**Background**

An operator of assembly and packing machines picks small parts from trays and between fixtures. It runs the machines itself and pays for their repairs. Grippers with ordinary jaw travel must back away from the work before they can move sideways. The operator needs a 180-degree angular air gripper: two fingers that swing open until they stand square to the body, so that the gripper can pass sideways over the work.

**Goals**

- Both fingers move together, from 180° between them to at least 3° past parallel.
- Grip moment of 0.73 N·m on each finger at 0.5 MPa, which is about 24 N at 30 mm from the pivot.
- Payload 0.15 kg, at 60 cycles a minute.
- A fitter can renew seals and bearings from stock sizes, with hand tools and a bench press.

**Constraints**

- 1,500 a year; a middle-priced product.
- Filtered air at 0.15 to 0.7 MPa, through two M5 ports on one narrow side. Dry indoor use.
- No more than 120 mm wide anywhere in the swing, 50 mm deep along the pivots, and 100 mm long when closed, from the mounting face.
- No more than 600 g without jaws, switches and fittings.
- Existing mounts: a locating recess Ø26 H9, 3 mm deep, in the base, with two M6 threads on one diagonal of a 30 mm square; two M6 threads 34 mm apart, 27 mm above the base, on each broad face; two M6 threads 24 mm apart, 20 mm up, on the narrow side without ports.
- Existing jaws: two M5 threads in each finger, 16 mm apart and 6 mm from its tip, on faces 33 mm apart when the fingers are parallel.
- Existing position switches: two T-slots on each broad face, 4.5 mm either side of centre, with a 5.2 mm mouth and a 6.6 × 3.3 mm pocket, 5.5 mm deep in all.

---

## What loads the fingers

The rated case is 0.73 N·m on each finger at 0.5 MPa. The strength case is 0.7 MPa with a fixed obstacle in front of one finger only. That finger then takes the whole piston thrust, so I size its load path for that and not for half.

The part weighs 0.15 × 9.81 = 1.5 N. Two jaws at 24 N and a friction of 0.2 hold 2 × 24 × 0.2 = 9.6 N, so the moment, not the payload, sets the size.

## One stroke, two equal swings

One piston drives a rack with teeth on both sides, and the rack turns two pinion shafts in opposite directions. This keeps the fingers together and gives the same moment at every angle.

| Choice | Alternative | Why it loses |
|---|---|---|
| Rack and pinions, pitch radius 7.6 mm | Crank pins in a slotted yoke | At the ends of the swing the lever falls to cos 46.5° = 0.69. The same moment needs 11 mm cranks and a 16 mm stroke instead of 12.3 |
| 25 mm bore | 20 mm bore | Ideal moment 157 N / 2 × 7.6 = 0.60 N·m. A pinion of 11.9 mm radius would cure that, but adds 7 mm of stroke, once in the cylinder and once in the rack above the shafts: 88.5 + 14 = 102.5 mm long, over the 100 mm limit |
| 25 mm bore | 32 mm bore | With the same pinions, 1.64 times the air, and a body at least 32 + 2 × (5.5 + 2) = 47 mm deep |
| Gear room filled with closing air | Rod seal on a 12 mm rack | The smaller area leaves 189 N / 2 × 7.6 = 0.72 N·m before any friction |
| Ball bearings | Plain bushes | At friction 0.15 they cost 130 N × 0.15 × 4.5 mm = 88 N·mm a shaft, on top of an estimated 156 to 221. Only 200 may be lost |
| Finger on both shaft ends | Arm on one end | 84 N at the jaw, 19 mm off the arm, twists its joint with 1.6 N·m |

## Thrust and moment

The bore has 491 mm², so the thrust is 245 N at 0.5 MPa and 343 N at 0.7. The ideal moment is 245 / 2 × 7.6 = 0.93 N·m a finger, and the rating needs 78% of it. For this reason the moving seals are squeezed only 11 to 15%.

Each finger swings 93°, which takes 93 × π/180 × 7.6 = 12.3 mm of stroke. At 60 mm/s that is 0.21 s each way.

With one finger blocked, its shaft carries 343 × 7.6 = 2.6 N·m. The teeth are module 0.8. The rack's tooth tips are 5.8 mm wide, so the bending stress in the pinion's teeth is about 343 / (5.8 × 0.8 × 0.31) = 240 MPa. That calls for hardened steel on both sides of the mesh.

## Shafts that go in from the front

Each pinion and its shaft are one piece. Two 9 × 17 × 5 bearings sit in one straight Ø17 bore, so they are in line and the bore needs no second set-up. The tooth tips are Ø16.5 and pass that bore with 0.25 mm a side. With the obstacle at the jaw screws, each bearing carries up to (365 + 84) / 2 = 225 N: the tooth force at 20°, plus the jaw force.

The gear room holds pressure, so a seal cover with an O-ring inside and outside sits between the teeth and each bearing. Retaining rings hold the bearings in.

## Fingers that swing over the head

A one-piece U could not be fitted, because the teeth do not pass the plates' 9 mm bores. Each finger is therefore two side plates and a bridge, joined by two tongues, a groove and four M3 screws.

- The head is 30 mm thick and the plates run 0.5 mm off it.
- The bridge's inner face passes 19 mm from the shaft. A square top corner would stand 20.8 mm from the shaft and be hit. Bevelled by 3 mm, the crown clears by just under 0.5 mm.
- The fingers' inner edges fall away by 0.6 mm toward the bridge. This leaves 1.65 mm between the bridges at 93°; without it there would be about 0.45.

A 3 mm key drives each plate. Half of 2.6 N·m at 4.5 mm radius is 290 N, on about 10 mm² of key flank: 29 MPa.

## Soft stops at both ends

A 2 mm urethane bumper meets the cylinder's roof when the fingers are open. An identical one on the cap stops the piston when they close on nothing. The piston touches it at 92°, and thrust presses it on to 93°.

## Pieces and how they are made

At 1,500 a year an extrusion die pays for the body. Moulds and castings do not pay for the small pieces.

| Piece | Material | Process and what it asks |
|---|---|---|
| Body | aluminium 6063-T6 | extruded, sawn, machined, hard anodised; the bores from the base are cut over size for the coat |
| Piston | aluminium 6061-T6 | turned, slot and socket milled in line, hard anodised |
| Rack | steel C45 | turned, teeth cut, hardened, ground |
| Pinion shafts (2) | steel C45 | turned, hobbed, hardened, ground between centres |
| Seal covers, spacers (4 each) | brass C360 | turned |
| Cap | acetal | turned; its height sets the closed angle |
| Bumpers (2) | urethane rubber | die cut from gauged sheet |
| Side plates (4) | steel C45 | milled, reamed, broached, nickel plated |
| Bridges (2) | steel C45 | milled, blackened |
| Keys (4) | steel C45 | sawn from drawn key steel |

Bought parts are four 689ZZ C3 bearings, eleven nitrile O-rings, five retaining rings, the screws and a rubber magnet ring for the switches.

## Air and switches

The lower port opens the fingers. The upper port closes them, and two Ø3.5 drillings carry its air into the gear room. Each port ends in a Ø1.5 orifice, and the machine throttles the exhaust. The only cables are the switches' own; the switches in the slots sense the magnet through about 2 mm of cylinder wall.

## Assembly and service

1. Bolt rack, bumper and piston together, push them up to the roof, and hold the rack square with a blade in the piston's slot.
2. Slide in each shaft with its front cover and bearing, keyway toward the crown, and fit its front retaining ring. This times the fingers.
3. Fit the back covers, press on the back bearings by their inner rings, and fit the back retaining rings.
4. Close the base with the cap and its ring.
5. Fit spacers, keys, plates, bridges and set screws.

For repair the fingers come off first. Piston and rack then leave through the base, and each shaft slides out with both bearings, which are pressed off on the bench.

## Check against the brief

| Target | Verdict |
|---|---|
| 180° open, 3° past parallel | met at nominal sizes: 180° and 4° when the bumpers touch; working thrust presses each finger about 1° further at both ends. At touch the 180° leaves no stroke for tolerances and the 3° only (2 − 1.5)° × 0.133 = 0.07 mm, so neither is shown until the heights in body, cap, bumpers, piston and rack are added up at their limits. If they fall short, thinner bumpers give more swing at both ends, and the fingers' relief must be deepened to match |
| 0.73 N·m at 0.5 MPa | not shown: estimated 0.71 to 0.775, depending on grease and seal size. The low end misses, so the moving seals must lose drag, by less squeeze or another profile, before the test that settles it |
| 0.15 kg | met by calculation at 0.5 MPa, if the moment is reached; the grip at 0.15 MPa has still to be measured |
| 60 cycles a minute | met by calculation: 0.41 s of motion in each second |
| 0.15 to 0.7 MPa | teeth, bearings and keys worked at 0.7; the rest, and running at 0.15, to be tested |
| 120 × 50 × 100 mm | met: 101 wide in mid-swing (98 open), 45 deep, 88.5 long closed |
| 600 g | met: 540 g |
| Mounts, ports, jaws, switch slots | met as drawn: recess 26.05 less 0.025 for the coat, inside H9, 3 deep; M6 at ±15 in the base, 34 apart and 27 up, 24 apart and 20 up; two M5 ports; jaw threads 16 apart, 6 from the tip, on faces 2 × (12 + 4.5) = 33 apart; slots 4.5 off centre, mouth 5.2, pocket 6.6 × 3.3, 5.5 deep |
| Stock seals and bearings, simple tools | met: O-rings from 5 × 1 to 22 × 1.5, 689ZZ bearings; hex keys, ring pliers and a bench press |
| Dry indoor use | met: shielded bearings, coated body and fingers; shaft ends and keys are bare steel, which dry air allows |
| Middle price at 1,500 a year | not costed; piece prices must be obtained before release |

The trade-offs, and what they leave open:

- The grip goes when the air goes. Nothing locks the gearing. The operator has yet to say whether a dropped part can do harm; if so, the closing line needs a piloted check valve.
- From bumper touch to the fingers meeting there are 3° × 0.133 = 0.40 mm of stroke. Squeeze, backlash and tolerances may use an estimated 0.37, so the bumper sheet and the cap height are held closely and the exhaust must be throttled. That 0.03 mm rests on an estimate: the stack must be worked out, and the 0.6 mm relief deepened if it falls short.
- Tooth play of 0.10 mm lets an unloaded finger move 0.75°, or 0.4 mm at the jaw screws.
- The mounting pattern leaves only 1.0 mm between the M6 threads of the narrow side and those of the broad faces.

design.py (build123d, millimetres) builds the pieces and their assembly, and ends with product, the parts list, where each made piece names the folder of its shop programs. Its other words: bodies: what moves as one, the first standing still; joins: how the copies of a body hold; joints: a tree, each at 0 in the pose drawn; flexible: thin and springy; stops: copies that meet at the end of a range; couples: gears, screws, belts and cables; cables: drawn only; order: each copy with the way it comes from, and how far; show: about six seconds of the product at work; yearly: how many are made in a year; spec: the ratings, loads, sizes and flows of such a product; drives: what moves each axis; tools: tool points with their payload.

FILE: design.py
"""180-degree angular air gripper: 25 mm bore, double acting, rack and pinion, right-angle fingers.

Z runs up the bore from the base, X across the open fingers, Y along the shafts. It is drawn fully open.
"""

from math import acos, asin, cos, degrees, pi, radians, sqrt, tan

from build123d import *


LEAD_IN, EDGE_BREAK, DRILL_POINT = 0.3, 0.2, 140
SEAL_LEAD_ANGLE = 30  # on the steps in the body that an O-ring is pushed over
SEAL_LEAD_SLOPE = tan(radians(SEAL_LEAD_ANGLE))
PITCH = {3: 0.5, 4: 0.7, 5: 0.8, 6: 1}  # ISO metric coarse threads

# Body: an extrusion with four switch grooves, milled down to a head
BODY_X, BODY_Y, BODY_Z, BODY_CORNER = 45, 40, 69, 0.8
STEP_Z, HEAD_Y = 40, 30
CROWN_X, CROWN_DROP, CROWN_BREAK = 30, 3, 0.4
SHAFT_X, SHAFT_Z = 12, 51
GROOVE_X, GROOVE_MOUTH, GROOVE_DEPTH, GROOVE_LIP_R = 4.5, 5.2, 5.5, 0.5
GROOVE_POCKET_W, GROOVE_POCKET_H = 6.6, 3.3  # T-slot for cylinder switches; its cutter leaves square corners
GROOVE_EXTRUDED = 4.5  # depth as extruded, so that none is left in the head

# Hard anodising closes a bore by its own thickness. The coated bores are drawn and cut so much over size
# that they finish inside H9 (recess and cylinder, 0.025 over) and H7 (rack guide, 0.005 over)
ANODISE_UM, H9_OVER, H7_OVER = 25, 0.05, 0.03

# Mounting faces: M6 threads and a 26 H9 locating recess
MOUNT_M, MOUNT_SINK = 6, 0.5
THROUGH_X, THROUGH_Z = 17, 27
THROUGH_THREAD = 12  # from each end
BASE_HOLE_XY, BASE_THREAD = 15, 12
SIDE_HOLE_Y, SIDE_HOLE_Z, SIDE_THREAD = 12, 20, 10  # on the left side
RECESS_D, RECESS_DEPTH = 26, 3
RECESS_CUT_D = RECESS_D + H9_OVER

# Air ports for M5 push-in fittings, on the right side
PORT_M, PORT_Y, PORT_THREAD = 5, 8, 5
OPEN_PORT_Z, CLOSE_PORT_Z = 10, 34.5  # 2 of wall between the upper port's thread and the M6 thread under it
ORIFICE_D, CLOSE_ORIFICE_RISE = 1.5, 1.2

# Cylinder, rack guide and the two air ways into the gear room
BORE_D, ROOF_Z = 25, 37
CAP_STOP_Z = 4.8  # one cone stops the cap, and leads the piston's and the cap's seal into the bore
GUIDE_D, GUIDE_TOP_Z, GUIDE_DRILL_D, GUIDE_DRILL_Z = 12, 65.4, 11.7, 66
BORE_CUT_D, GUIDE_CUT_D = BORE_D + H9_OVER, GUIDE_D + H7_OVER
AIRWAY_D, AIRWAY_X, AIRWAY_Z = 3.5, 10.5, 44

# Gearing
MODULE, TEETH, PRESSURE_ANGLE, BACKLASH, GEAR_W = 0.8, 19, 20, 0.05, 9.6
TIP_R, TOOTH_LEAD_IN = 8.25, 1  # the tips are turned down to pass the bearing bore, and the tooth ends are chamfered to find the mesh
PITCH_R = MODULE * TEETH / 2
ROOT_R = PITCH_R - 1.25 * MODULE
TOOTH_PITCH = radians(360 / TEETH) * PITCH_R
SWING = 93  # each finger: from 180 degrees between them to 6 past parallel
MM_PER_DEGREE = radians(1) * PITCH_R
STROKE = SWING * MM_PER_DEGREE

# Ball bearing 689ZZ, with C3 play because it is pressed on its shaft
BEARING_BORE, BEARING_D, BEARING_W, BEARING_Y = 9, 17, 5, 8
INNER_RING_D, SHIELD_BORE, SHIELD_D, SHIELD_SINK = 11.6, 11.7, 14.8, 0.3

# Retaining rings for bores of 17 and 26, in DIN 472 grooves; the unloaded wall of the small grooves is a ramp
SHAFT_RING_T, SHAFT_RING_GROOVE_D, SHAFT_RING_GROOVE_W = 1, 17.8, 1.1
SHAFT_RING_BACK, SHAFT_RING_LUG, SHAFT_RING_EYE = 2, 2.8, 1.3  # low lugs clear the shaft and the inner ring
CAP_RING_T, CAP_RING_GROOVE_D, CAP_RING_GROOVE_W = 1.2, 27.2, 1.3
CAP_RING_BACK, CAP_RING_LUG, CAP_RING_EYE = 2.8, 3.8, 2
END_FLOAT = 0.05
SHAFT_RING_Y = BEARING_Y + BEARING_W + END_FLOAT
SHAFT_GROOVE_Y = SHAFT_RING_Y + SHAFT_RING_T - SHAFT_RING_GROOVE_W

# O-rings, nitrile (bore, cord): the moving ones are squeezed 11 to 15% for low drag, the others 20 to 25%
PISTON_SEAL, CAP_SEAL, SHAFT_SEAL, COVER_SEAL, BOLT_GASKET = (21, 2), (22, 1.5), (11, 1), (15, 1), (5, 1)

# Seal cover
COVER_D, COVER_BORE, COVER_W = 16.95, 11.2, 3
COVER_GROOVE_W, COVER_OUTER_ROOT_D, COVER_INNER_ROOT_D = 1.3, 15.4, 12.7
COVER_RELIEF_D, COVER_RELIEF = 14, 0.25  # it bears on the outer ring only
COVER_Y = BEARING_Y - COVER_W

# Finger: two side plates and a bridge
FINGER_Y, FINGER_W = 45, 21
PLATE_T, PLATE_NOSE, PLATE_JOINT = 7, 10, 19
PLATE_BORE, PLATE_BORE_CHAMFER, PLATE_KEYWAY_TOP = 9, 0.5, 6.4
CLOSING_RELIEF = 0.6  # the inner edge falls away toward the bridge, so that the fingers would meet only 2 degrees past their stop
TONGUE_W, TONGUE_H = 6, 1
TONGUE_PLAY, TONGUE_ROOM = 0.06, 0.1  # across the tongue and under it
BRIDGE_T, BRIDGE_BREAK = 6, 0.4
TAB_L, TAB_Y, TAB_T = 12, 30, 6
JAW_M, JAW_HOLE_Y, JAW_HOLE_FROM_TIP = 5, 8, 6  # M5 threads for the user's jaws
SCREW_M, SCREW_L, SCREW_Z, SCREW_THREAD = 3, 8, 6, 6.5
SCREW_CLEAR_D, SCREW_BORE_D, SCREW_BORE_DEPTH = 3.4, 5.8, 3.2
SET_SCREW_M = 3
SET_SCREW_L = 4
PLATE_Y = (FINGER_Y - PLATE_T) / 2
BRIDGE_TOP = FINGER_W / 2 - CLOSING_RELIEF

# Spacer between a bearing's inner ring and the side plate: it holds the plate 0.5 off the head, and backs the key
SPACER_D, SPACER_BORE = 11.4, 9.1
SPACER_Y = BEARING_Y + BEARING_W
SPACER_L = FINGER_Y / 2 - PLATE_T - SPACER_Y

# Pinion shaft, with keyways for DIN 6885 keys 3 x 3
SHAFT_END_D, CENTRE_HOLE_D, CENTRE_CONE_D = 8.97, 3, 3.4
JOURNAL_D, JOURNAL_END, SEAL_LAND_D = 9.009, 13.2, 11  # m5 bearing seats
RELIEF_W, RELIEF_DEPTH, CENTRE_HOLE_DEPTH = 1.1, 0.2, 5
KEY_W, KEYWAY_FLOOR = 3, 2.7
KEY_L = KEYWAY_L = PLATE_T  # the key reaches from the spacer to the shaft's end

# Bumpers, one at each end of the stroke, and the magnet
BUMPER_D, BUMPER_BORE, BUMPER_T = 21, 10, 2
MAGNET_D, MAGNET_BORE, MAGNET_T, MAGNET_SLIT = 24.4, 19, 3, 0.5

# Cap: it seals in the cylinder's bore, so its O-ring is smaller than the recess and never meets the ring groove
CAP_D, CAP_H, CAP_FLANGE_D, CAP_FLANGE_H = 24.85, 4.8, 25.8, 0.7
CAP_GROOVE_Z, CAP_GROOVE_W, CAP_GROOVE_ROOT_D = 1.8, 2, 22.7
STUD_HEAD_D, STUD_HEAD_H = 11.5, 0.8  # the closing bumper is buttoned over it
CAP_Z = RECESS_DEPTH + CAP_RING_T

# Piston: it meets the closing bumper at 92 degrees, and the working thrust presses it on to 93
PISTON_D, PISTON_L = 24.85, 11.8
PAD_H, PAD_BORE, PAD_SLOT_W = 1.5, 13, 4
SEAL_GROOVE_Z, SEAL_GROOVE_W, SEAL_GROOVE_ROOT_D = 3, 2.5, 21.5
MAGNET_GROOVE_Z, MAGNET_GROOVE_W = 7, 3.15
SOCKET_X, SOCKET_Y, SOCKET_CORNER, SOCKET_DEPTH = 8.5, 10, 2, 2
GASKET_SEAT_D, GASKET_SEAT_DEPTH = 7.1, 0.75
BOLT_M, BOLT_L, BOLT_CLEAR_D, BOLT_BORE_D, BOLT_SEAT_Z = 4, 10, 4.3, 7.5, 5.7
PISTON_Z = ROOF_Z - BUMPER_T - PISTON_L

# Rack: a round bar with a row of teeth on each side, and two flats on its foot that clock it in the piston
RACK_D, RACK_L, RACK_THREAD = 11.92, 31.8, 7.5
SOCKET_PLAY = 0.05
SPIGOT_D, SPIGOT_FLATS = SOCKET_Y - SOCKET_PLAY, SOCKET_X - SOCKET_PLAY
SPIGOT_L, SPIGOT_FLATS_L = SOCKET_DEPTH + BUMPER_T, SOCKET_DEPTH + LEAD_IN
RACK_Z = ROOF_Z - SPIGOT_L
RACK_PITCH_X = SHAFT_X - PITCH_R
RACK_TIP_X = RACK_PITCH_X + MODULE
RACK_GAPS, FIRST_TOOTH = 9, 7  # with the fingers open, the seventh tooth from the keyway stands at the lowest gap
FIRST_GAP_Z = SHAFT_Z - RACK_Z - (FIRST_TOOTH - TEETH / 4) * TOOTH_PITCH
RACK_FLATS_Z = FIRST_GAP_Z - TOOTH_PITCH / 2

# Screws to ISO 4762 (head diameter, head height, key, key depth) and ISO 4026
CAP_SCREW = {3: (5.5, 3, 2.5, 1.65), 4: (7, 4, 3, 2.2)}
SET_SCREW_KEY, SET_SCREW_KEY_DEPTH = 1.5, 1.6

BOTTOM = (Align.CENTER, Align.CENTER, Align.MIN)
TOP = (Align.CENTER, Align.CENTER, Align.MAX)


def point_length(d):
    """Length of a drill's point."""
    return d / 2 / tan(radians(DRILL_POINT / 2))


def drill_depth(m, thread):
    """Full depth of the core hole under a blind thread."""
    return thread + 2 * PITCH[m]


def half_section(*points):
    """The half section (radius, z) of a round piece, to be revolved about Z."""
    with BuildSketch(Plane.XZ) as section:
        with BuildLine():
            Polyline(*points, close=True)
        make_face()
    return section.sketch


def drilled(d, depth):
    """The room that a drill leaves, from z = 0 down."""
    with BuildPart() as hole:
        revolve(half_section((0, 0), (d / 2, 0), (d / 2, -depth), (0, -depth - point_length(d))), Axis.Z)
    return hole.part


def tapped(m, thread, blind=True):
    """The room of a tapped hole with its countersink, from z = 0 down."""
    sink = MOUNT_SINK if m == MOUNT_M else PITCH[m] / 5
    with BuildPart() as hole:
        revolve(half_section((0, 0), (m / 2 + sink, 0), (m / 2, -sink), (m / 2, -thread), (0, -thread)), Axis.Z)
        if blind:
            add(drilled(m - PITCH[m], drill_depth(m, thread)))
    return hole.part


def body_section():
    """The extrusion's section, with the mouths of its four switch grooves."""
    with BuildSketch() as section:
        RectangleRounded(BODY_X, BODY_Y, BODY_CORNER)
        with GridLocations(2 * GROOVE_X, BODY_Y, 2, 2):
            Rectangle(GROOVE_MOUTH, 2 * GROOVE_EXTRUDED, mode=Mode.SUBTRACT)
        fillet(section.vertices().filter_by(lambda v: abs(v.X) < SHAFT_X), GROOVE_LIP_R)
    return section.sketch


def pinion_bore():
    """The room of half a pinion bore, from the head's face at z = 0 down. Its mouth and its ring groove have ramps for the cover's O-ring."""
    seat, groove, middle = BEARING_D / 2, SHAFT_RING_GROOVE_D / 2, -HEAD_Y / 2
    inner = middle + SHAFT_GROOVE_Y
    outer = inner + SHAFT_RING_GROOVE_W
    with BuildPart() as bore:
        revolve(half_section(
            (0, 0), (seat + LEAD_IN, 0), (seat, -LEAD_IN / SEAL_LEAD_SLOPE), (seat, outer), (groove, outer),
            (groove, inner), (seat, inner - (groove - seat) / SEAL_LEAD_SLOPE), (seat, middle), (0, middle),
        ), Axis.Z)
    return bore.part


def make_body():
    broad_faces = [Plane((0, s * BODY_Y / 2, 0), x_dir=(-s, 0, 0), z_dir=(0, s, 0)) for s in (-1, 1)]
    head_faces = [face.offset((HEAD_Y - BODY_Y) / 2) for face in broad_faces]
    base = Plane((0, 0, 0), x_dir=(1, 0, 0), z_dir=(0, 0, -1))
    port_side = Plane.YZ.offset(BODY_X / 2)
    mount_side = Plane((-BODY_X / 2, 0, 0), x_dir=(0, -1, 0), z_dir=(-1, 0, 0))
    shafts = [(-SHAFT_X, SHAFT_Z), (SHAFT_X, SHAFT_Z)]
    with BuildPart() as body:
        extrude(body_section(), amount=BODY_Z)

        # Head: stepped in on both faces, and bevelled so that the bridges swing over it
        with Locations(*head_faces):
            with Locations((0, STEP_Z)):
                Box(BODY_X, BODY_Z, BODY_Y, align=(Align.CENTER, Align.MIN, Align.MIN), mode=Mode.SUBTRACT)
        with BuildSketch(Plane.XZ):
            with BuildLine():
                Polyline((CROWN_X / 2, BODY_Z), (BODY_X / 2, BODY_Z - CROWN_DROP), (BODY_X / 2, BODY_Z), close=True)
            make_face()
            mirror(about=Plane.YZ)
        extrude(amount=BODY_Y / 2, both=True, mode=Mode.SUBTRACT)
        crown = body.edges().filter_by(lambda e: e.center().Z > BODY_Z - CROWN_DROP and abs(e.center().Y) > HEAD_Y / 2 - 0.01)
        chamfer(crown, CROWN_BREAK)

        # The switch grooves' undercuts, which run out in round ends on the head
        with BuildSketch(*[face.offset(-GROOVE_DEPTH) for face in broad_faces]):
            with GridLocations(2 * GROOVE_X, 0, 2, 1):
                SlotCenterPoint((0, 0), (0, STEP_Z), GROOVE_POCKET_W)
        extrude(amount=GROOVE_POCKET_H, mode=Mode.SUBTRACT)

        # Locating recess, ring groove, cap seat, cylinder and rack guide
        recess, bore, guide, ring_top = RECESS_CUT_D / 2, BORE_CUT_D / 2, GUIDE_CUT_D / 2, RECESS_DEPTH + CAP_RING_GROOVE_W
        revolve(half_section(
            (0, 0), (recess + LEAD_IN, 0), (recess, LEAD_IN),
            (recess, RECESS_DEPTH), (CAP_RING_GROOVE_D / 2, RECESS_DEPTH), (CAP_RING_GROOVE_D / 2, ring_top), (recess, ring_top),
            (recess, CAP_STOP_Z), (bore, CAP_STOP_Z + (recess - bore) / SEAL_LEAD_SLOPE),
            (bore, ROOF_Z), (guide + LEAD_IN, ROOF_Z), (guide, ROOF_Z + LEAD_IN),
            (guide, GUIDE_TOP_Z), (GUIDE_DRILL_D / 2, GUIDE_TOP_Z), (GUIDE_DRILL_D / 2, GUIDE_DRILL_Z), (0, GUIDE_DRILL_Z),
        ), Axis.Z, mode=Mode.SUBTRACT)
        with Locations(base.offset(-ROOF_Z)):
            with GridLocations(2 * AIRWAY_X, 0, 2, 1):
                add(drilled(AIRWAY_D, AIRWAY_Z - ROOF_Z), mode=Mode.SUBTRACT)

        # Pinion bores, H7 right through, with a ring groove at each end
        with Locations(*head_faces):
            with Locations(*shafts):
                add(pinion_bore(), mode=Mode.SUBTRACT)

        # Mounting threads
        with Locations(*broad_faces):
            with Locations((-THROUGH_X, THROUGH_Z), (THROUGH_X, THROUGH_Z)):
                Hole((MOUNT_M - PITCH[MOUNT_M]) / 2, BODY_Y / 2)
                add(tapped(MOUNT_M, THROUGH_THREAD, blind=False), mode=Mode.SUBTRACT)
        with Locations(base):
            with Locations((BASE_HOLE_XY, -BASE_HOLE_XY), (-BASE_HOLE_XY, BASE_HOLE_XY)):
                add(tapped(MOUNT_M, BASE_THREAD), mode=Mode.SUBTRACT)
        with Locations(mount_side):
            with Locations((-SIDE_HOLE_Y, SIDE_HOLE_Z), (SIDE_HOLE_Y, SIDE_HOLE_Z)):
                add(tapped(MOUNT_M, SIDE_THREAD), mode=Mode.SUBTRACT)

        # Ports; the closing orifice stands high, to stay clear of the piston
        with Locations(port_side):
            with Locations((-PORT_Y, OPEN_PORT_Z), (PORT_Y, CLOSE_PORT_Z)):
                add(tapped(PORT_M, PORT_THREAD, blind=False), mode=Mode.SUBTRACT)
                Hole((PORT_M - PITCH[PORT_M]) / 2, drill_depth(PORT_M, PORT_THREAD))
            with Locations((-PORT_Y, OPEN_PORT_Z), (PORT_Y, CLOSE_PORT_Z + CLOSE_ORIFICE_RISE)):
                Hole(ORIFICE_D / 2, BODY_X / 2)
    return body.part


def make_piston():
    r, floor = PISTON_D / 2, PISTON_L - SOCKET_DEPTH
    with BuildPart() as piston:
        with Locations((0, 0, PAD_H)):
            Cylinder(r, PISTON_L - PAD_H, align=BOTTOM)
        chamfer(piston.edges().filter_by(GeomType.CIRCLE), LEAD_IN)
        with BuildSketch(Plane.XZ):
            with Locations((SEAL_GROOVE_ROOT_D / 2, SEAL_GROOVE_Z)):
                Rectangle(r, SEAL_GROOVE_W, align=Align.MIN)
            with Locations((MAGNET_BORE / 2, MAGNET_GROOVE_Z)):
                Rectangle(r, MAGNET_GROOVE_W, align=Align.MIN)
        revolve(axis=Axis.Z, mode=Mode.SUBTRACT)
        # The pad lands on the closing bumper. Its slot lets the air in, and takes the blade that holds the rack square in assembly.
        with BuildSketch():
            Circle(BUMPER_D / 2)
            Circle(PAD_BORE / 2, mode=Mode.SUBTRACT)
            Rectangle(PAD_SLOT_W, PISTON_D, mode=Mode.SUBTRACT)
        extrude(amount=PAD_H)
        # Socket for the rack's foot, in line with the slot, with the gasket's seat in its floor
        with BuildSketch(Plane.XY.offset(floor)):
            RectangleRounded(SOCKET_X, SOCKET_Y, SOCKET_CORNER)
        extrude(amount=SOCKET_DEPTH, mode=Mode.SUBTRACT)
        chamfer(piston.faces().sort_by(Axis.Z)[-1].inner_wires().edges(), LEAD_IN)
        with Locations((0, 0, floor)):
            Hole(GASKET_SEAT_D / 2, GASKET_SEAT_DEPTH)
        with Locations(Location((0, 0, PAD_H), (180, 0, 0))):
            Hole(BOLT_CLEAR_D / 2, PISTON_L)
            CounterSinkHole(BOLT_BORE_D / 2, BOLT_BORE_D / 2 + LEAD_IN, BOLT_SEAT_Z - PAD_H, 90)
    return piston.part


def make_rack():
    r, spigot, slope = RACK_D / 2, SPIGOT_D / 2, tan(radians(PRESSURE_ANGLE))
    half_gap, root, rim = TOOTH_PITCH / 4 + BACKLASH / 2, -1.25 * MODULE, 2 * MODULE
    with BuildPart() as rack:
        revolve(half_section(
            (0, 0), (spigot - LEAD_IN, 0), (spigot, LEAD_IN), (spigot, SPIGOT_L), (r - LEAD_IN, SPIGOT_L), (r, SPIGOT_L + LEAD_IN),
            (r, RACK_L - LEAD_IN), (r - LEAD_IN, RACK_L), (0, RACK_L),
        ), Axis.Z)
        # On each side a flat on the foot, a flat for the tooth tips, and the gaps between the teeth
        with BuildSketch(Plane.XZ):
            with Locations((SPIGOT_FLATS / 2, 0)):
                Rectangle(r, SPIGOT_FLATS_L, align=Align.MIN)
            with Locations((RACK_TIP_X, RACK_FLATS_Z)):
                Rectangle(r, RACK_L, align=Align.MIN)
            with Locations(*[(RACK_PITCH_X, FIRST_GAP_Z + k * TOOTH_PITCH) for k in range(RACK_GAPS)]):
                Polygon((root, -half_gap - root * slope), (rim, -half_gap - rim * slope),
                        (rim, half_gap + rim * slope), (root, half_gap + root * slope), align=None)
            mirror(about=Plane.YZ)
        extrude(amount=r, both=True, mode=Mode.SUBTRACT)
        with Locations(Rot(180, 0, 0)):
            add(tapped(BOLT_M, RACK_THREAD), mode=Mode.SUBTRACT)
    return rack.part


def pinion_section():
    """Involute teeth, one of them centred on +Y."""
    base_r = PITCH_R * cos(radians(PRESSURE_ANGLE))

    def involute(r):
        return degrees(sqrt((r / base_r) ** 2 - 1) - acos(base_r / r))

    def flank(r):
        angle = 90 / TEETH - degrees(BACKLASH / 2 / PITCH_R) + involute(PITCH_R) - involute(max(r, base_r))
        return Vector(r, 0).rotate(Axis.Z, angle)

    with BuildSketch() as tooth:
        with BuildLine():
            Line((0, 0), flank(base_r))
            Spline(*[flank(base_r + (TIP_R - base_r) * k / 5) for k in range(6)])
            mirror(about=Plane.XZ)
            ThreePointArc(flank(TIP_R), (TIP_R, 0), (flank(TIP_R).X, -flank(TIP_R).Y))
        make_face()
    with BuildSketch(mode=Mode.PRIVATE) as wheel:
        Circle(ROOT_R)
        with PolarLocations(0, TEETH, start_angle=90):
            add(tooth.sketch)
    return wheel.sketch


def shaft_profile(stock=0):
    """(radius, z) of one half of the pinion shaft, from its end to the tooth tips; stock is left for grinding."""
    end, journal, land = (d / 2 + stock for d in (SHAFT_END_D, JOURNAL_D, SEAL_LAND_D))
    tip = FINGER_Y / 2
    return [(end - stock - LEAD_IN, tip), (end, tip - LEAD_IN - stock), (end, JOURNAL_END + LEAD_IN), (journal, JOURNAL_END),
            (journal, BEARING_Y), (land - stock - LEAD_IN, BEARING_Y), (land, BEARING_Y - LEAD_IN - stock), (land, GEAR_W / 2),
            (TIP_R - TOOTH_LEAD_IN, GEAR_W / 2), (TIP_R, GEAR_W / 2 - TOOTH_LEAD_IN)]


def make_pinion_shaft():
    with BuildPart() as shaft:
        # The teeth stay where the turned blank is wider than their roots
        extrude(pinion_section(), amount=FINGER_Y / 2)
        revolve(half_section((0, FINGER_Y / 2), *shaft_profile(), (TIP_R + TOOTH_LEAD_IN, GEAR_W / 2 - 2 * TOOTH_LEAD_IN),
                             (TIP_R + TOOTH_LEAD_IN, 0), (0, 0)), Axis.Z, mode=Mode.INTERSECT)
        # The grinding wheel runs out in a relief at the bearing's shoulder
        with BuildSketch(Plane.XZ):
            with Locations((JOURNAL_D / 2 - RELIEF_DEPTH, BEARING_Y)):
                Rectangle(TIP_R, RELIEF_W, align=Align.MIN)
        revolve(axis=Axis.Z, mode=Mode.SUBTRACT)
        with Locations((0, 0, FINGER_Y / 2)):
            add(drilled(CENTRE_HOLE_D, CENTRE_HOLE_DEPTH), mode=Mode.SUBTRACT)
            CounterSinkHole(CENTRE_HOLE_D / 2, CENTRE_CONE_D / 2, CENTRE_HOLE_DEPTH, 60)
        with BuildSketch(Plane.XZ.offset(-KEYWAY_FLOOR)):
            SlotCenterPoint((0, FINGER_Y / 2), (0, FINGER_Y / 2 - KEYWAY_L), KEY_W)
        extrude(amount=-KEY_W, mode=Mode.SUBTRACT)
        mirror(about=Plane.XY)
    return shaft.part


def make_seal_cover():
    """Its face at z = COVER_W bears on the bearing."""
    groove_z = (COVER_W - COVER_GROOVE_W) / 2
    with BuildPart() as cover:
        Cylinder(COVER_D / 2, COVER_W, align=BOTTOM)
        Hole(COVER_BORE / 2)
        with Locations((0, 0, COVER_W)):
            Hole(COVER_RELIEF_D / 2, COVER_RELIEF)
        chamfer(cover.edges().filter_by(GeomType.CIRCLE).group_by(Axis.Z)[0], LEAD_IN)
        with BuildSketch(Plane.XZ):
            with Locations((COVER_OUTER_ROOT_D / 2, groove_z)):
                Rectangle(COVER_W, COVER_GROOVE_W, align=Align.MIN)
            with Locations((0, groove_z)):
                Rectangle(COVER_INNER_ROOT_D / 2, COVER_GROOVE_W, align=Align.MIN)
        revolve(axis=Axis.Z, mode=Mode.SUBTRACT)
    return cover.part


def make_spacer():
    with BuildPart() as spacer:
        Cylinder(SPACER_D / 2, SPACER_L, align=BOTTOM)
        Hole(SPACER_BORE / 2)
        chamfer(spacer.edges().filter_by(GeomType.CIRCLE).sort_by(SortBy.RADIUS)[:2], LEAD_IN)
    return spacer.part


def cap_profile():
    """(radius, z) of the cap without its grooves, from the stud's head to the flange."""
    head, r, flange, top = STUD_HEAD_D / 2, CAP_D / 2, CAP_FLANGE_D / 2, CAP_H + BUMPER_T + STUD_HEAD_H
    return [(head - LEAD_IN, top), (head, top - LEAD_IN), (head, CAP_H), (r - LEAD_IN, CAP_H), (r, CAP_H - LEAD_IN),
            (r, CAP_FLANGE_H + (flange - r) / SEAL_LEAD_SLOPE), (flange, CAP_FLANGE_H), (flange, 0)]


def make_cap():
    """A plug with a flange that lies between the body's cone and the retaining ring, and a stud for the closing bumper."""
    profile = cap_profile()
    with BuildPart() as cap:
        revolve(half_section((0, profile[0][1]), *profile, (0, 0)), Axis.Z)
        with BuildSketch(Plane.XZ):
            with Locations((CAP_GROOVE_ROOT_D / 2, CAP_GROOVE_Z)):
                Rectangle(CAP_GROOVE_W, CAP_GROOVE_W, align=Align.MIN)
            with Locations((BUMPER_BORE / 2, CAP_H)):
                Rectangle(BUMPER_T, BUMPER_T, align=Align.MIN)
        revolve(axis=Axis.Z, mode=Mode.SUBTRACT)
    return cap.part


def make_bumper():
    with BuildPart() as bumper:
        Cylinder(BUMPER_D / 2, BUMPER_T, align=BOTTOM)
        Hole(BUMPER_BORE / 2)
    return bumper.part


def make_side_plate():
    """The shaft runs along Y, the tongue points to +X and the keyway to +Z."""
    half = FINGER_W / 2
    nose_x, tip = half - PLATE_NOSE, PLATE_JOINT + TONGUE_H
    with BuildPart() as plate:
        with BuildSketch(Plane.XZ):
            with BuildLine():
                Polyline((nose_x, -half), (tip, -half), (tip, BRIDGE_TOP), (nose_x, half))
                ThreePointArc((nose_x, half), (-PLATE_NOSE, 0), (nose_x, -half))
            make_face()
        extrude(amount=PLATE_T / 2, both=True)
        chamfer(plate.edges().filter_by(Axis.Y, reverse=True), EDGE_BREAK)
        # Joint face: a tongue between two threads
        with Locations(Plane.YZ.offset(PLATE_JOINT)):
            with GridLocations(0, TONGUE_W + half, 1, 2):
                Box(PLATE_T, half, TONGUE_H, align=BOTTOM, mode=Mode.SUBTRACT)
            with GridLocations(0, 2 * SCREW_Z, 1, 2):
                add(tapped(SCREW_M, SCREW_THREAD), mode=Mode.SUBTRACT)
        # Lead-ins of the tongue, and the corners of the joint face
        across = plate.edges().filter_by(Axis.Y).filter_by(lambda e: e.center().X > PLATE_JOINT - 0.01)
        chamfer(across.group_by(Axis.X)[-1] + across.sort_by(Axis.Z)[:1] + across.sort_by(Axis.Z)[-1:], EDGE_BREAK)
        # H7 bore with its keyway, and the set screw's thread over the key
        with Locations(Plane.XZ.offset(PLATE_T / 2), Plane.ZX.offset(PLATE_T / 2)):
            CounterSinkHole(PLATE_BORE / 2, PLATE_BORE / 2 + PLATE_BORE_CHAMFER, PLATE_T / 2, 90)
        Box(KEY_W, PLATE_T, PLATE_KEYWAY_TOP, align=BOTTOM, mode=Mode.SUBTRACT)
        with Locations((0, 0, half)):
            add(tapped(SET_SCREW_M, half - PLATE_KEYWAY_TOP, blind=False), mode=Mode.SUBTRACT)
    return plate.part


def make_bridge():
    """The joint face lies at x = 0, and the tab points to +X."""
    tab_top = TAB_T - FINGER_W / 2
    with BuildPart() as bridge:
        with Locations((0, 0, BRIDGE_TOP)):
            Box(BRIDGE_T, FINGER_Y, FINGER_W - CLOSING_RELIEF, align=(Align.MIN, Align.CENTER, Align.MAX))
        chamfer(bridge.edges().filter_by(Axis.Y).group_by(Axis.Z)[-1].sort_by(Axis.X)[-1], BRIDGE_BREAK)
        with Locations((BRIDGE_T, 0, tab_top)):
            Box(TAB_L, TAB_Y, TAB_T, align=(Align.MIN, Align.CENTER, Align.MAX))
        chamfer(bridge.faces().sort_by(Axis.X)[0].edges() + bridge.faces().sort_by(Axis.X)[-1].edges(), EDGE_BREAK)
        # Groove for the side plates' tongues
        Box(TONGUE_H + TONGUE_ROOM, FINGER_Y, TONGUE_W + TONGUE_PLAY, align=(Align.MIN, Align.CENTER, Align.CENTER), mode=Mode.SUBTRACT)
        chamfer(bridge.edges().filter_by(Axis.Y).filter_by(lambda e: e.center().X < 0.01 and abs(e.center().Z) < TONGUE_W), LEAD_IN)
        with Locations(Plane.YZ.offset(BRIDGE_T)):
            with GridLocations(2 * PLATE_Y, 2 * SCREW_Z, 2, 2):
                CounterBoreHole(SCREW_CLEAR_D / 2, SCREW_BORE_D / 2, SCREW_BORE_DEPTH, BRIDGE_T)
        with Locations((BRIDGE_T + TAB_L - JAW_HOLE_FROM_TIP, 0, tab_top)):
            with GridLocations(0, 2 * JAW_HOLE_Y, 1, 2):
                add(tapped(JAW_M, TAB_T, blind=False), mode=Mode.SUBTRACT)
    return bridge.part


def make_key():
    with BuildPart() as key:
        Box(KEY_W, KEY_L, KEY_W, align=BOTTOM)
    return key.part


def make_magnet():
    """A slit ring of magnetic rubber, which is sprung into its groove."""
    with BuildPart() as magnet:
        Cylinder(MAGNET_D / 2, MAGNET_T, align=BOTTOM)
        Hole(MAGNET_BORE / 2)
        Box(MAGNET_D, MAGNET_SLIT, MAGNET_T, align=(Align.MIN, Align.CENTER, Align.MIN), mode=Mode.SUBTRACT)
    return magnet.part


def make_bearing_inner():
    with BuildPart() as ring:
        Cylinder(INNER_RING_D / 2, BEARING_W, align=BOTTOM)
        Hole(BEARING_BORE / 2)
    return ring.part


def make_bearing_outer():
    """The outer ring with its balls and shields."""
    with BuildPart() as ring:
        Cylinder(BEARING_D / 2, BEARING_W, align=BOTTOM)
        Hole(SHIELD_BORE / 2)
        with Locations((0, 0, 0), (0, 0, BEARING_W)):
            Hole(SHIELD_D / 2, SHIELD_SINK)
    return ring.part


def make_retaining_ring(bore, groove_d, thickness, back, lug, eye):
    """A ring as it sits in its groove: widest at its back, and with a gap that lets pliers close it into the bore."""
    r, lug_r = groove_d / 2, lug / 2 - EDGE_BREAK
    eye_r = r - lug + lug_r
    spread = degrees(asin((pi * (groove_d - bore) / 2 + lug_r + LEAD_IN) / eye_r))
    with BuildPart() as ring:
        with BuildSketch():
            Circle(r)
            with Locations((back / 4, 0)):
                Circle(r - 3 * back / 4, mode=Mode.SUBTRACT)
            Polygon((0, 0), *[(groove_d, side * groove_d * tan(radians(spread))) for side in (-1, 1)], align=None, mode=Mode.SUBTRACT)
            with PolarLocations(eye_r, 2, start_angle=-spread, angular_range=2 * spread, endpoint=True):
                Circle(lug_r)
                Circle(eye / 2, mode=Mode.SUBTRACT)
        extrude(amount=thickness)
    return ring.part


def make_o_ring(bore, cord):
    with BuildPart() as ring:
        Torus((bore + cord) / 2, cord / 2)
    return ring.part


def make_cap_screw(m, length):
    head_d, head_h, key, key_depth = CAP_SCREW[m]
    with BuildPart() as screw:
        Cylinder(head_d / 2, head_h, align=BOTTOM)
        Cylinder(m / 2, length, align=TOP)
        ends = screw.edges().filter_by(GeomType.CIRCLE).sort_by(Axis.Z)
        chamfer([ends[0], ends[-1]], m / 10)
        with BuildSketch(Plane.XY.offset(head_h)):
            RegularPolygon(key / 2, 6, major_radius=False)
        extrude(amount=-key_depth, mode=Mode.SUBTRACT)
    return screw.part


def make_set_screw():
    with BuildPart() as screw:
        Cylinder(SET_SCREW_M / 2, SET_SCREW_L, align=TOP)
        chamfer(screw.edges().sort_by(Axis.Z)[0], LEAD_IN)
        with BuildSketch():
            RegularPolygon(SET_SCREW_KEY / 2, 6, major_radius=False)
        extrude(amount=-SET_SCREW_KEY_DEPTH, mode=Mode.SUBTRACT)
    return screw.part


if __name__ == "__main__":
    # The left finger is the right one, turned half round. Copies count right front, right back, left back, left front.
    fingers = [Location((SHAFT_X, 0, SHAFT_Z)), Location((-SHAFT_X, 0, SHAFT_Z), (0, 0, 180))]
    sides = (-1, 1)
    shaft_ends = [finger * Rot(-90 * side, 0, 0) for finger in fingers for side in sides]  # z points out of the head
    plates = [finger * Pos(0, side * PLATE_Y, 0) for finger in fingers for side in sides]
    screw_seat = PLATE_JOINT + BRIDGE_T - SCREW_BORE_DEPTH

    pinion_shaft, side_plate, bridge, key = make_pinion_shaft(), make_side_plate(), make_bridge(), make_key()
    seal_cover, shaft_seal, cover_seal = make_seal_cover(), make_o_ring(*SHAFT_SEAL), make_o_ring(*COVER_SEAL)
    bearing_inner, bearing_outer, spacer, bumper = make_bearing_inner(), make_bearing_outer(), make_spacer(), make_bumper()
    shaft_ring = make_retaining_ring(BEARING_D, SHAFT_RING_GROOVE_D, SHAFT_RING_T, SHAFT_RING_BACK, SHAFT_RING_LUG, SHAFT_RING_EYE)
    cap_ring = make_retaining_ring(RECESS_D, CAP_RING_GROOVE_D, CAP_RING_T, CAP_RING_BACK, CAP_RING_LUG, CAP_RING_EYE)
    bridge_screw, set_screw = make_cap_screw(SCREW_M, SCREW_L), make_set_screw()

    assembly = Compound(children=[
        Location() * make_body(),  # Body-1
        Location((0, 0, CAP_Z)) * make_cap(),  # Cap-1
        Location((0, 0, CAP_Z + CAP_GROOVE_Z + CAP_GROOVE_W / 2)) * make_o_ring(*CAP_SEAL),  # Cap O-ring-1
        Location((0, 0, RECESS_DEPTH)) * cap_ring,  # Cap retaining ring-1
        Location((0, 0, PISTON_Z)) * make_piston(),  # Piston-1
        Location((0, 0, PISTON_Z + SEAL_GROOVE_Z + SEAL_GROOVE_W / 2)) * make_o_ring(*PISTON_SEAL),  # Piston seal-1
        Location((0, 0, PISTON_Z + MAGNET_GROOVE_Z)) * make_magnet(),  # Magnet-1
        Location((0, 0, RACK_Z - GASKET_SEAT_DEPTH / 2)) * make_o_ring(*BOLT_GASKET),  # Bolt gasket-1
        Location((0, 0, ROOF_Z - BUMPER_T)) * bumper,  # Bumper-1
        Location((0, 0, CAP_Z + CAP_H)) * bumper,  # Bumper-2
        Location((0, 0, RACK_Z)) * make_rack(),  # Rack-1
        Location((0, 0, PISTON_Z + BOLT_SEAT_Z), (180, 0, 0)) * make_cap_screw(BOLT_M, BOLT_L),  # Piston bolt-1
        *[finger * Rot(90, 0, 0) * pinion_shaft for finger in fingers],  # Pinion shaft
        *[end * Pos(0, 0, COVER_Y) * seal_cover for end in shaft_ends],  # Seal cover
        *[end * Pos(0, 0, COVER_Y + COVER_W / 2) * shaft_seal for end in shaft_ends],  # Shaft seal
        *[end * Pos(0, 0, COVER_Y + COVER_W / 2) * cover_seal for end in shaft_ends],  # Cover O-ring
        *[end * Pos(0, 0, BEARING_Y) * bearing_inner for end in shaft_ends],  # Bearing inner ring
        *[end * Pos(0, 0, BEARING_Y) * bearing_outer for end in shaft_ends],  # Bearing outer ring
        *[end * Pos(0, 0, SHAFT_RING_Y) * shaft_ring for end in shaft_ends],  # Bearing retaining ring
        *[end * Pos(0, 0, SPACER_Y) * spacer for end in shaft_ends],  # Spacer
        *[finger * Pos(0, side * (FINGER_Y - KEY_L) / 2, KEYWAY_FLOOR) * key for finger in fingers for side in sides],  # Key
        *[place * side_plate for place in plates],  # Side plate
        *[place * Pos(0, 0, KEYWAY_FLOOR + KEY_W + SET_SCREW_L) * set_screw for place in plates],  # Set screw
        *[finger * Pos(PLATE_JOINT, 0, 0) * bridge for finger in fingers],  # Bridge
        *[place * Location((screw_seat, 0, side * SCREW_Z), (0, 90, 0)) * bridge_screw for place in plates for side in sides],  # Bridge screw
    ])


def copies(piece, *numbers):
    return [f"{piece}-{n}" for n in numbers]


def finger_copies(n):
    """All that turns with finger n."""
    pair = (2 * n - 1, 2 * n)
    return [f"Pinion shaft-{n}", f"Bridge-{n}", *copies("Bridge screw", *range(4 * n - 3, 4 * n + 1)),
            *[name for piece in ("Side plate", "Spacer", "Key", "Set screw", "Bearing inner ring") for name in copies(piece, *pair)]]


def seal_and_bearing(n):
    """The steps that put the seal cover on shaft end n, and press the bearing against its shoulder."""
    out = OUTWARD[n]
    return [
        {"group": f"seal cover {n}", "steps": [
            {"put": [f"Seal cover-{n}"]},
            {"put": [f"Shaft seal-{n}"], "from": out, "travel": 6},
            {"put": [f"Cover O-ring-{n}"], "from": out, "travel": 6},
        ]},
        {"put": [f"@seal cover {n}"], "from": out, "travel": 25},
        {"put": [f"Bearing inner ring-{n}", f"Bearing outer ring-{n}"], "from": out, "travel": 20},
    ]


def o_ring(size):
    return {"bought": f"ORING {size[0]}x{size[1]}", "material": "rubber NBR", "finish": "black rubber"}


BEARING = f"ball bearing 689ZZ C3 {BEARING_BORE} x {BEARING_D} x {BEARING_W}"
UP, DOWN, RIGHT, LEFT, FRONT, BACK = [0, 0, 1], [0, 0, -1], [1, 0, 0], [-1, 0, 0], [0, -1, 0], [0, 1, 0]
OUTWARD = {1: FRONT, 2: BACK, 3: BACK, 4: FRONT}  # the way out of the head at each shaft end
THRUST, PEAK_THRUST, GRIP_MOMENT = 245, 343, 730  # N at 0.5 and 0.7 MPa; N mm on each finger at 0.5 MPa
TAB_X = SHAFT_X + PLATE_JOINT + BRIDGE_T + TAB_L - JAW_HOLE_FROM_TIP
TAB_Z = SHAFT_Z - FINGER_W / 2 + TAB_T

product = {
    "name": "180-degree angular air gripper, 25 mm bore",
    "yearly": 1500,
    "pieces": {
        "Body": {"folder": "body", "material": "aluminium 6063-T6", "finish": "anodised aluminium"},
        "Piston": {"folder": "piston", "material": "aluminium 6061-T6", "finish": "anodised aluminium"},
        "Rack": {"folder": "rack", "material": "steel C45", "finish": "steel"},
        "Pinion shaft": {"folder": "pinion_shaft", "material": "steel C45", "finish": "steel"},
        "Seal cover": {"folder": "seal_cover", "material": "brass C360", "finish": "brass"},
        "Spacer": {"folder": "spacer", "material": "brass C360", "finish": "brass"},
        "Cap": {"folder": "cap", "material": "acetal (POM)", "finish": "black plastic"},
        "Bumper": {"folder": "bumper", "material": "rubber", "finish": "#c8963c rubber"},  # urethane rubber, 90 Shore A
        "Side plate": {"folder": "side_plate", "material": "steel C45", "finish": "nickel"},
        "Bridge": {"folder": "bridge", "material": "steel C45", "finish": "blackened steel"},
        "Key": {"folder": "key", "material": "steel C45", "finish": "steel"},
        # The magnet is ferrite-filled rubber, magnetised through its thickness
        "Magnet": {"bought": f"rubber magnet ring {MAGNET_D} x {MAGNET_BORE} x {MAGNET_T}", "material": "rubber", "finish": "dark brown rubber", "grams": 2},
        "Bearing inner ring": {"bought": BEARING, "material": "bearing steel 100Cr6", "finish": "steel", "grams": 1.3},
        "Bearing outer ring": {"bought": BEARING, "material": "bearing steel 100Cr6", "finish": "steel", "grams": 3.1},
        "Bearing retaining ring": {"bought": "circlip for bores, low lugs, 17 x 1", "material": "spring steel", "finish": "nickel", "flexible": True},
        "Cap retaining ring": {"bought": "circlip for bores DIN 472 26 x 1.2", "material": "spring steel", "finish": "nickel", "flexible": True},
        "Piston seal": o_ring(PISTON_SEAL),
        "Cap O-ring": o_ring(CAP_SEAL),
        "Shaft seal": o_ring(SHAFT_SEAL),
        "Cover O-ring": o_ring(COVER_SEAL),
        "Bolt gasket": o_ring(BOLT_GASKET),
        "Piston bolt": {"bought": f"ISO4762 M{BOLT_M}x{BOLT_L}", "material": "stainless steel 304", "finish": "stainless steel"},
        "Bridge screw": {"bought": f"ISO4762 M{SCREW_M}x{SCREW_L}", "finish": "nickel"},
        "Set screw": {"bought": f"ISO4026 M{SET_SCREW_M}x{SET_SCREW_L}", "finish": "nickel"},
    },
    "bodies": {
        "housing": ["Body-1"],
        "piston": ["Piston-1", "Rack-1", "Piston bolt-1", "Piston seal-1", "Magnet-1", "Bolt gasket-1", "Bumper-1"],
        "right finger": finger_copies(1),
        "left finger": finger_copies(2),
    },
    "joins": [
        *[[f"Bearing inner ring-{n}", f"Pinion shaft-{(n + 1) // 2}", "press"] for n in OUTWARD],
        # Every screw has medium thread locker, which a hex key undoes
        ["Piston bolt-1", "Rack-1", "glue"],
        *[[f"Set screw-{n}", f"Side plate-{n}", "glue"] for n in OUTWARD],
        *[[f"Bridge screw-{2 * n - k}", f"Side plate-{n}", "glue"] for n in OUTWARD for k in (0, 1)],
    ],
    "joints": [
        {"name": "piston", "type": "slide", "on": "housing", "moves": "piston", "at": [0, 0, PISTON_Z], "axis": DOWN, "range": [0, STROKE]},
        {"name": "right finger", "type": "hinge", "on": "housing", "moves": "right finger", "at": [SHAFT_X, 0, SHAFT_Z], "axis": [0, -1, 0], "range": [0, SWING]},
        {"name": "left finger", "type": "hinge", "on": "housing", "moves": "left finger", "at": [-SHAFT_X, 0, SHAFT_Z], "axis": [0, 1, 0], "range": [0, SWING]},
    ],
    "stops": [
        {"joint": "piston", "at": 0, "between": ["Bumper-1", "Body-1"]},
        {"joint": "piston", "at": STROKE, "between": ["Piston-1", "Bumper-2"]},
    ],
    "couples": [
        {"follows": "right finger", "drive": "piston", "ratio": 1 / MM_PER_DEGREE, "between": ["Pinion shaft-1", "Rack-1"]},
        {"follows": "left finger", "drive": "piston", "ratio": 1 / MM_PER_DEGREE, "between": ["Pinion shaft-2", "Rack-1"]},
    ],
    # The speed is set by throttling the exhaust at the host. There is no brake: the grip goes when the air goes.
    "drives": [{"joint": "piston", "by": ["Body-1", "Piston-1"], "rated": THRUST, "peak": PEAK_THRUST, "speed": 60}],
    "tools": [{"on": "Bridge-1", "at": [TAB_X, 0, TAB_Z], "payload_kg": 0.15}, {"on": "Bridge-2", "at": [-TAB_X, 0, TAB_Z], "payload_kg": 0.15}],
    # Supply: air at 0.15 to 0.7 MPa from the host's 5/2 valve. The lower port opens the fingers; the upper port fills
    # the cylinder's top and the gear room, and closes them. There is no electric part, and the stop circuit is the host's.
    "cables": [],
    "order": [
        {"put": ["Body-1"]},
        {"group": "piston unit", "steps": [
            {"put": ["Piston-1"]},
            {"put": ["Magnet-1"], "from": UP, "travel": 10},
            {"put": ["Piston seal-1"], "from": DOWN, "travel": 10},
            {"put": ["Bolt gasket-1"], "from": UP, "travel": 10},
            {"group": "rack", "steps": [{"put": ["Rack-1"]}, {"put": ["Bumper-1"], "from": DOWN, "travel": 10}]},
            {"put": ["@rack"], "from": UP, "travel": 10},
            {"put": ["Piston bolt-1"], "from": DOWN, "travel": 25},  # 2 N m, with the rack held by its flats
        ]},
        # Bore, teeth and seals are greased. A blade in the piston's slot, set along the shafts, pushes the bumper
        # to the roof, and holds the rack there and square until both pinions are in mesh.
        {"put": ["@piston unit"], "from": DOWN, "travel": 70},
        # Each shaft takes its front cover and bearing on the bench, standing on its back end. It is then gripped by its
        # front keyway and goes in by hand force with that keyway up, which times the finger.
        *[step for shaft, n in ((1, 1), (2, 4)) for step in (
            {"group": f"shaft unit {shaft}", "steps": [{"put": [f"Pinion shaft-{shaft}"]}, *seal_and_bearing(n)]},
            {"put": [f"@shaft unit {shaft}"], "from": FRONT, "travel": 50},
            {"put": [f"Bearing retaining ring-{n}"], "from": FRONT, "travel": 15},
        )],
        # The front bearings now centre the shafts, whose front ends stand proud of the body and lie on the press table:
        # the back bearings are pressed by their inner rings, and the force passes through the shafts alone.
        *seal_and_bearing(2),
        *seal_and_bearing(3),
        {"put": copies("Bearing retaining ring", 2, 3), "from": BACK, "travel": 15},
        {"group": "cap", "steps": [
            {"put": ["Cap-1"]},
            {"put": ["Cap O-ring-1"], "from": UP, "travel": 10},
            {"put": ["Bumper-2"], "from": UP, "travel": 10},
        ]},
        {"put": ["@cap"], "from": DOWN, "travel": 15},
        {"put": ["Cap retaining ring-1"], "from": DOWN, "travel": 10},
        {"put": copies("Spacer", 1, 4), "from": FRONT, "travel": 12},
        {"put": copies("Spacer", 2, 3), "from": BACK, "travel": 12},
        {"put": copies("Key", *OUTWARD), "from": UP, "travel": 20},
        # The plates are held home on their spacers while the bridge screws are tightened
        {"put": copies("Side plate", 1, 4), "from": FRONT, "travel": 12},
        {"put": copies("Side plate", 2, 3), "from": BACK, "travel": 12},
        {"put": ["Bridge-1"], "from": RIGHT, "travel": 10},
        {"put": copies("Bridge screw", 1, 2, 3, 4), "from": RIGHT, "travel": 25},
        {"put": ["Bridge-2"], "from": LEFT, "travel": 10},
        {"put": copies("Bridge screw", 5, 6, 7, 8), "from": LEFT, "travel": 25},
        {"put": copies("Set screw", *OUTWARD), "from": UP, "travel": 15},
    ],
    "show": [
        {"move": {"piston": STROKE}, "seconds": 1.5},
        {"move": {"piston": 0}, "seconds": 1.5},
        {"move": {"piston": 90 * MM_PER_DEGREE}, "seconds": 1},
        {"move": {"piston": 90 * MM_PER_DEGREE}, "seconds": 1},
        {"move": {"piston": 0}, "seconds": 1},
    ],
    "spec": {
        "grams": 540,  # without switches and fittings
        "size": [2 * (TAB_X + JAW_HOLE_FROM_TIP), FINGER_Y, BODY_Z],
        "mates": [["Body-1", "M5"], ["Body-1", "M6"], ["Bridge-1", "M5"], ["Bridge-2", "M5"]],
        "work": [{"drive": "piston", "by": "fluid", "out": finger, "travel": SWING, "newtons": GRIP_MOMENT, "rated": THRUST / 2}
                 for finger in ("right finger", "left finger")],
        "loads": [{"in": "Body-1", "bar": 7},
                  *[{"joint": finger, "newton_metres": GRIP_MOMENT * PEAK_THRUST / THRUST / 1000} for finger in ("right finger", "left finger")]],
        "flows": [
            {"of": "air", "bar": 7, "in": [BODY_X / 2 - 1, -PORT_Y, OPEN_PORT_Z], "out": [0, 0, PISTON_Z - STROKE / 2], "bore": ORIFICE_D},
            {"of": "air", "bar": 7, "in": [BODY_X / 2 - 1, PORT_Y, CLOSE_PORT_Z], "out": [-AIRWAY_X, 0, STEP_Z], "bore": ORIFICE_D},
        ],
    },
}
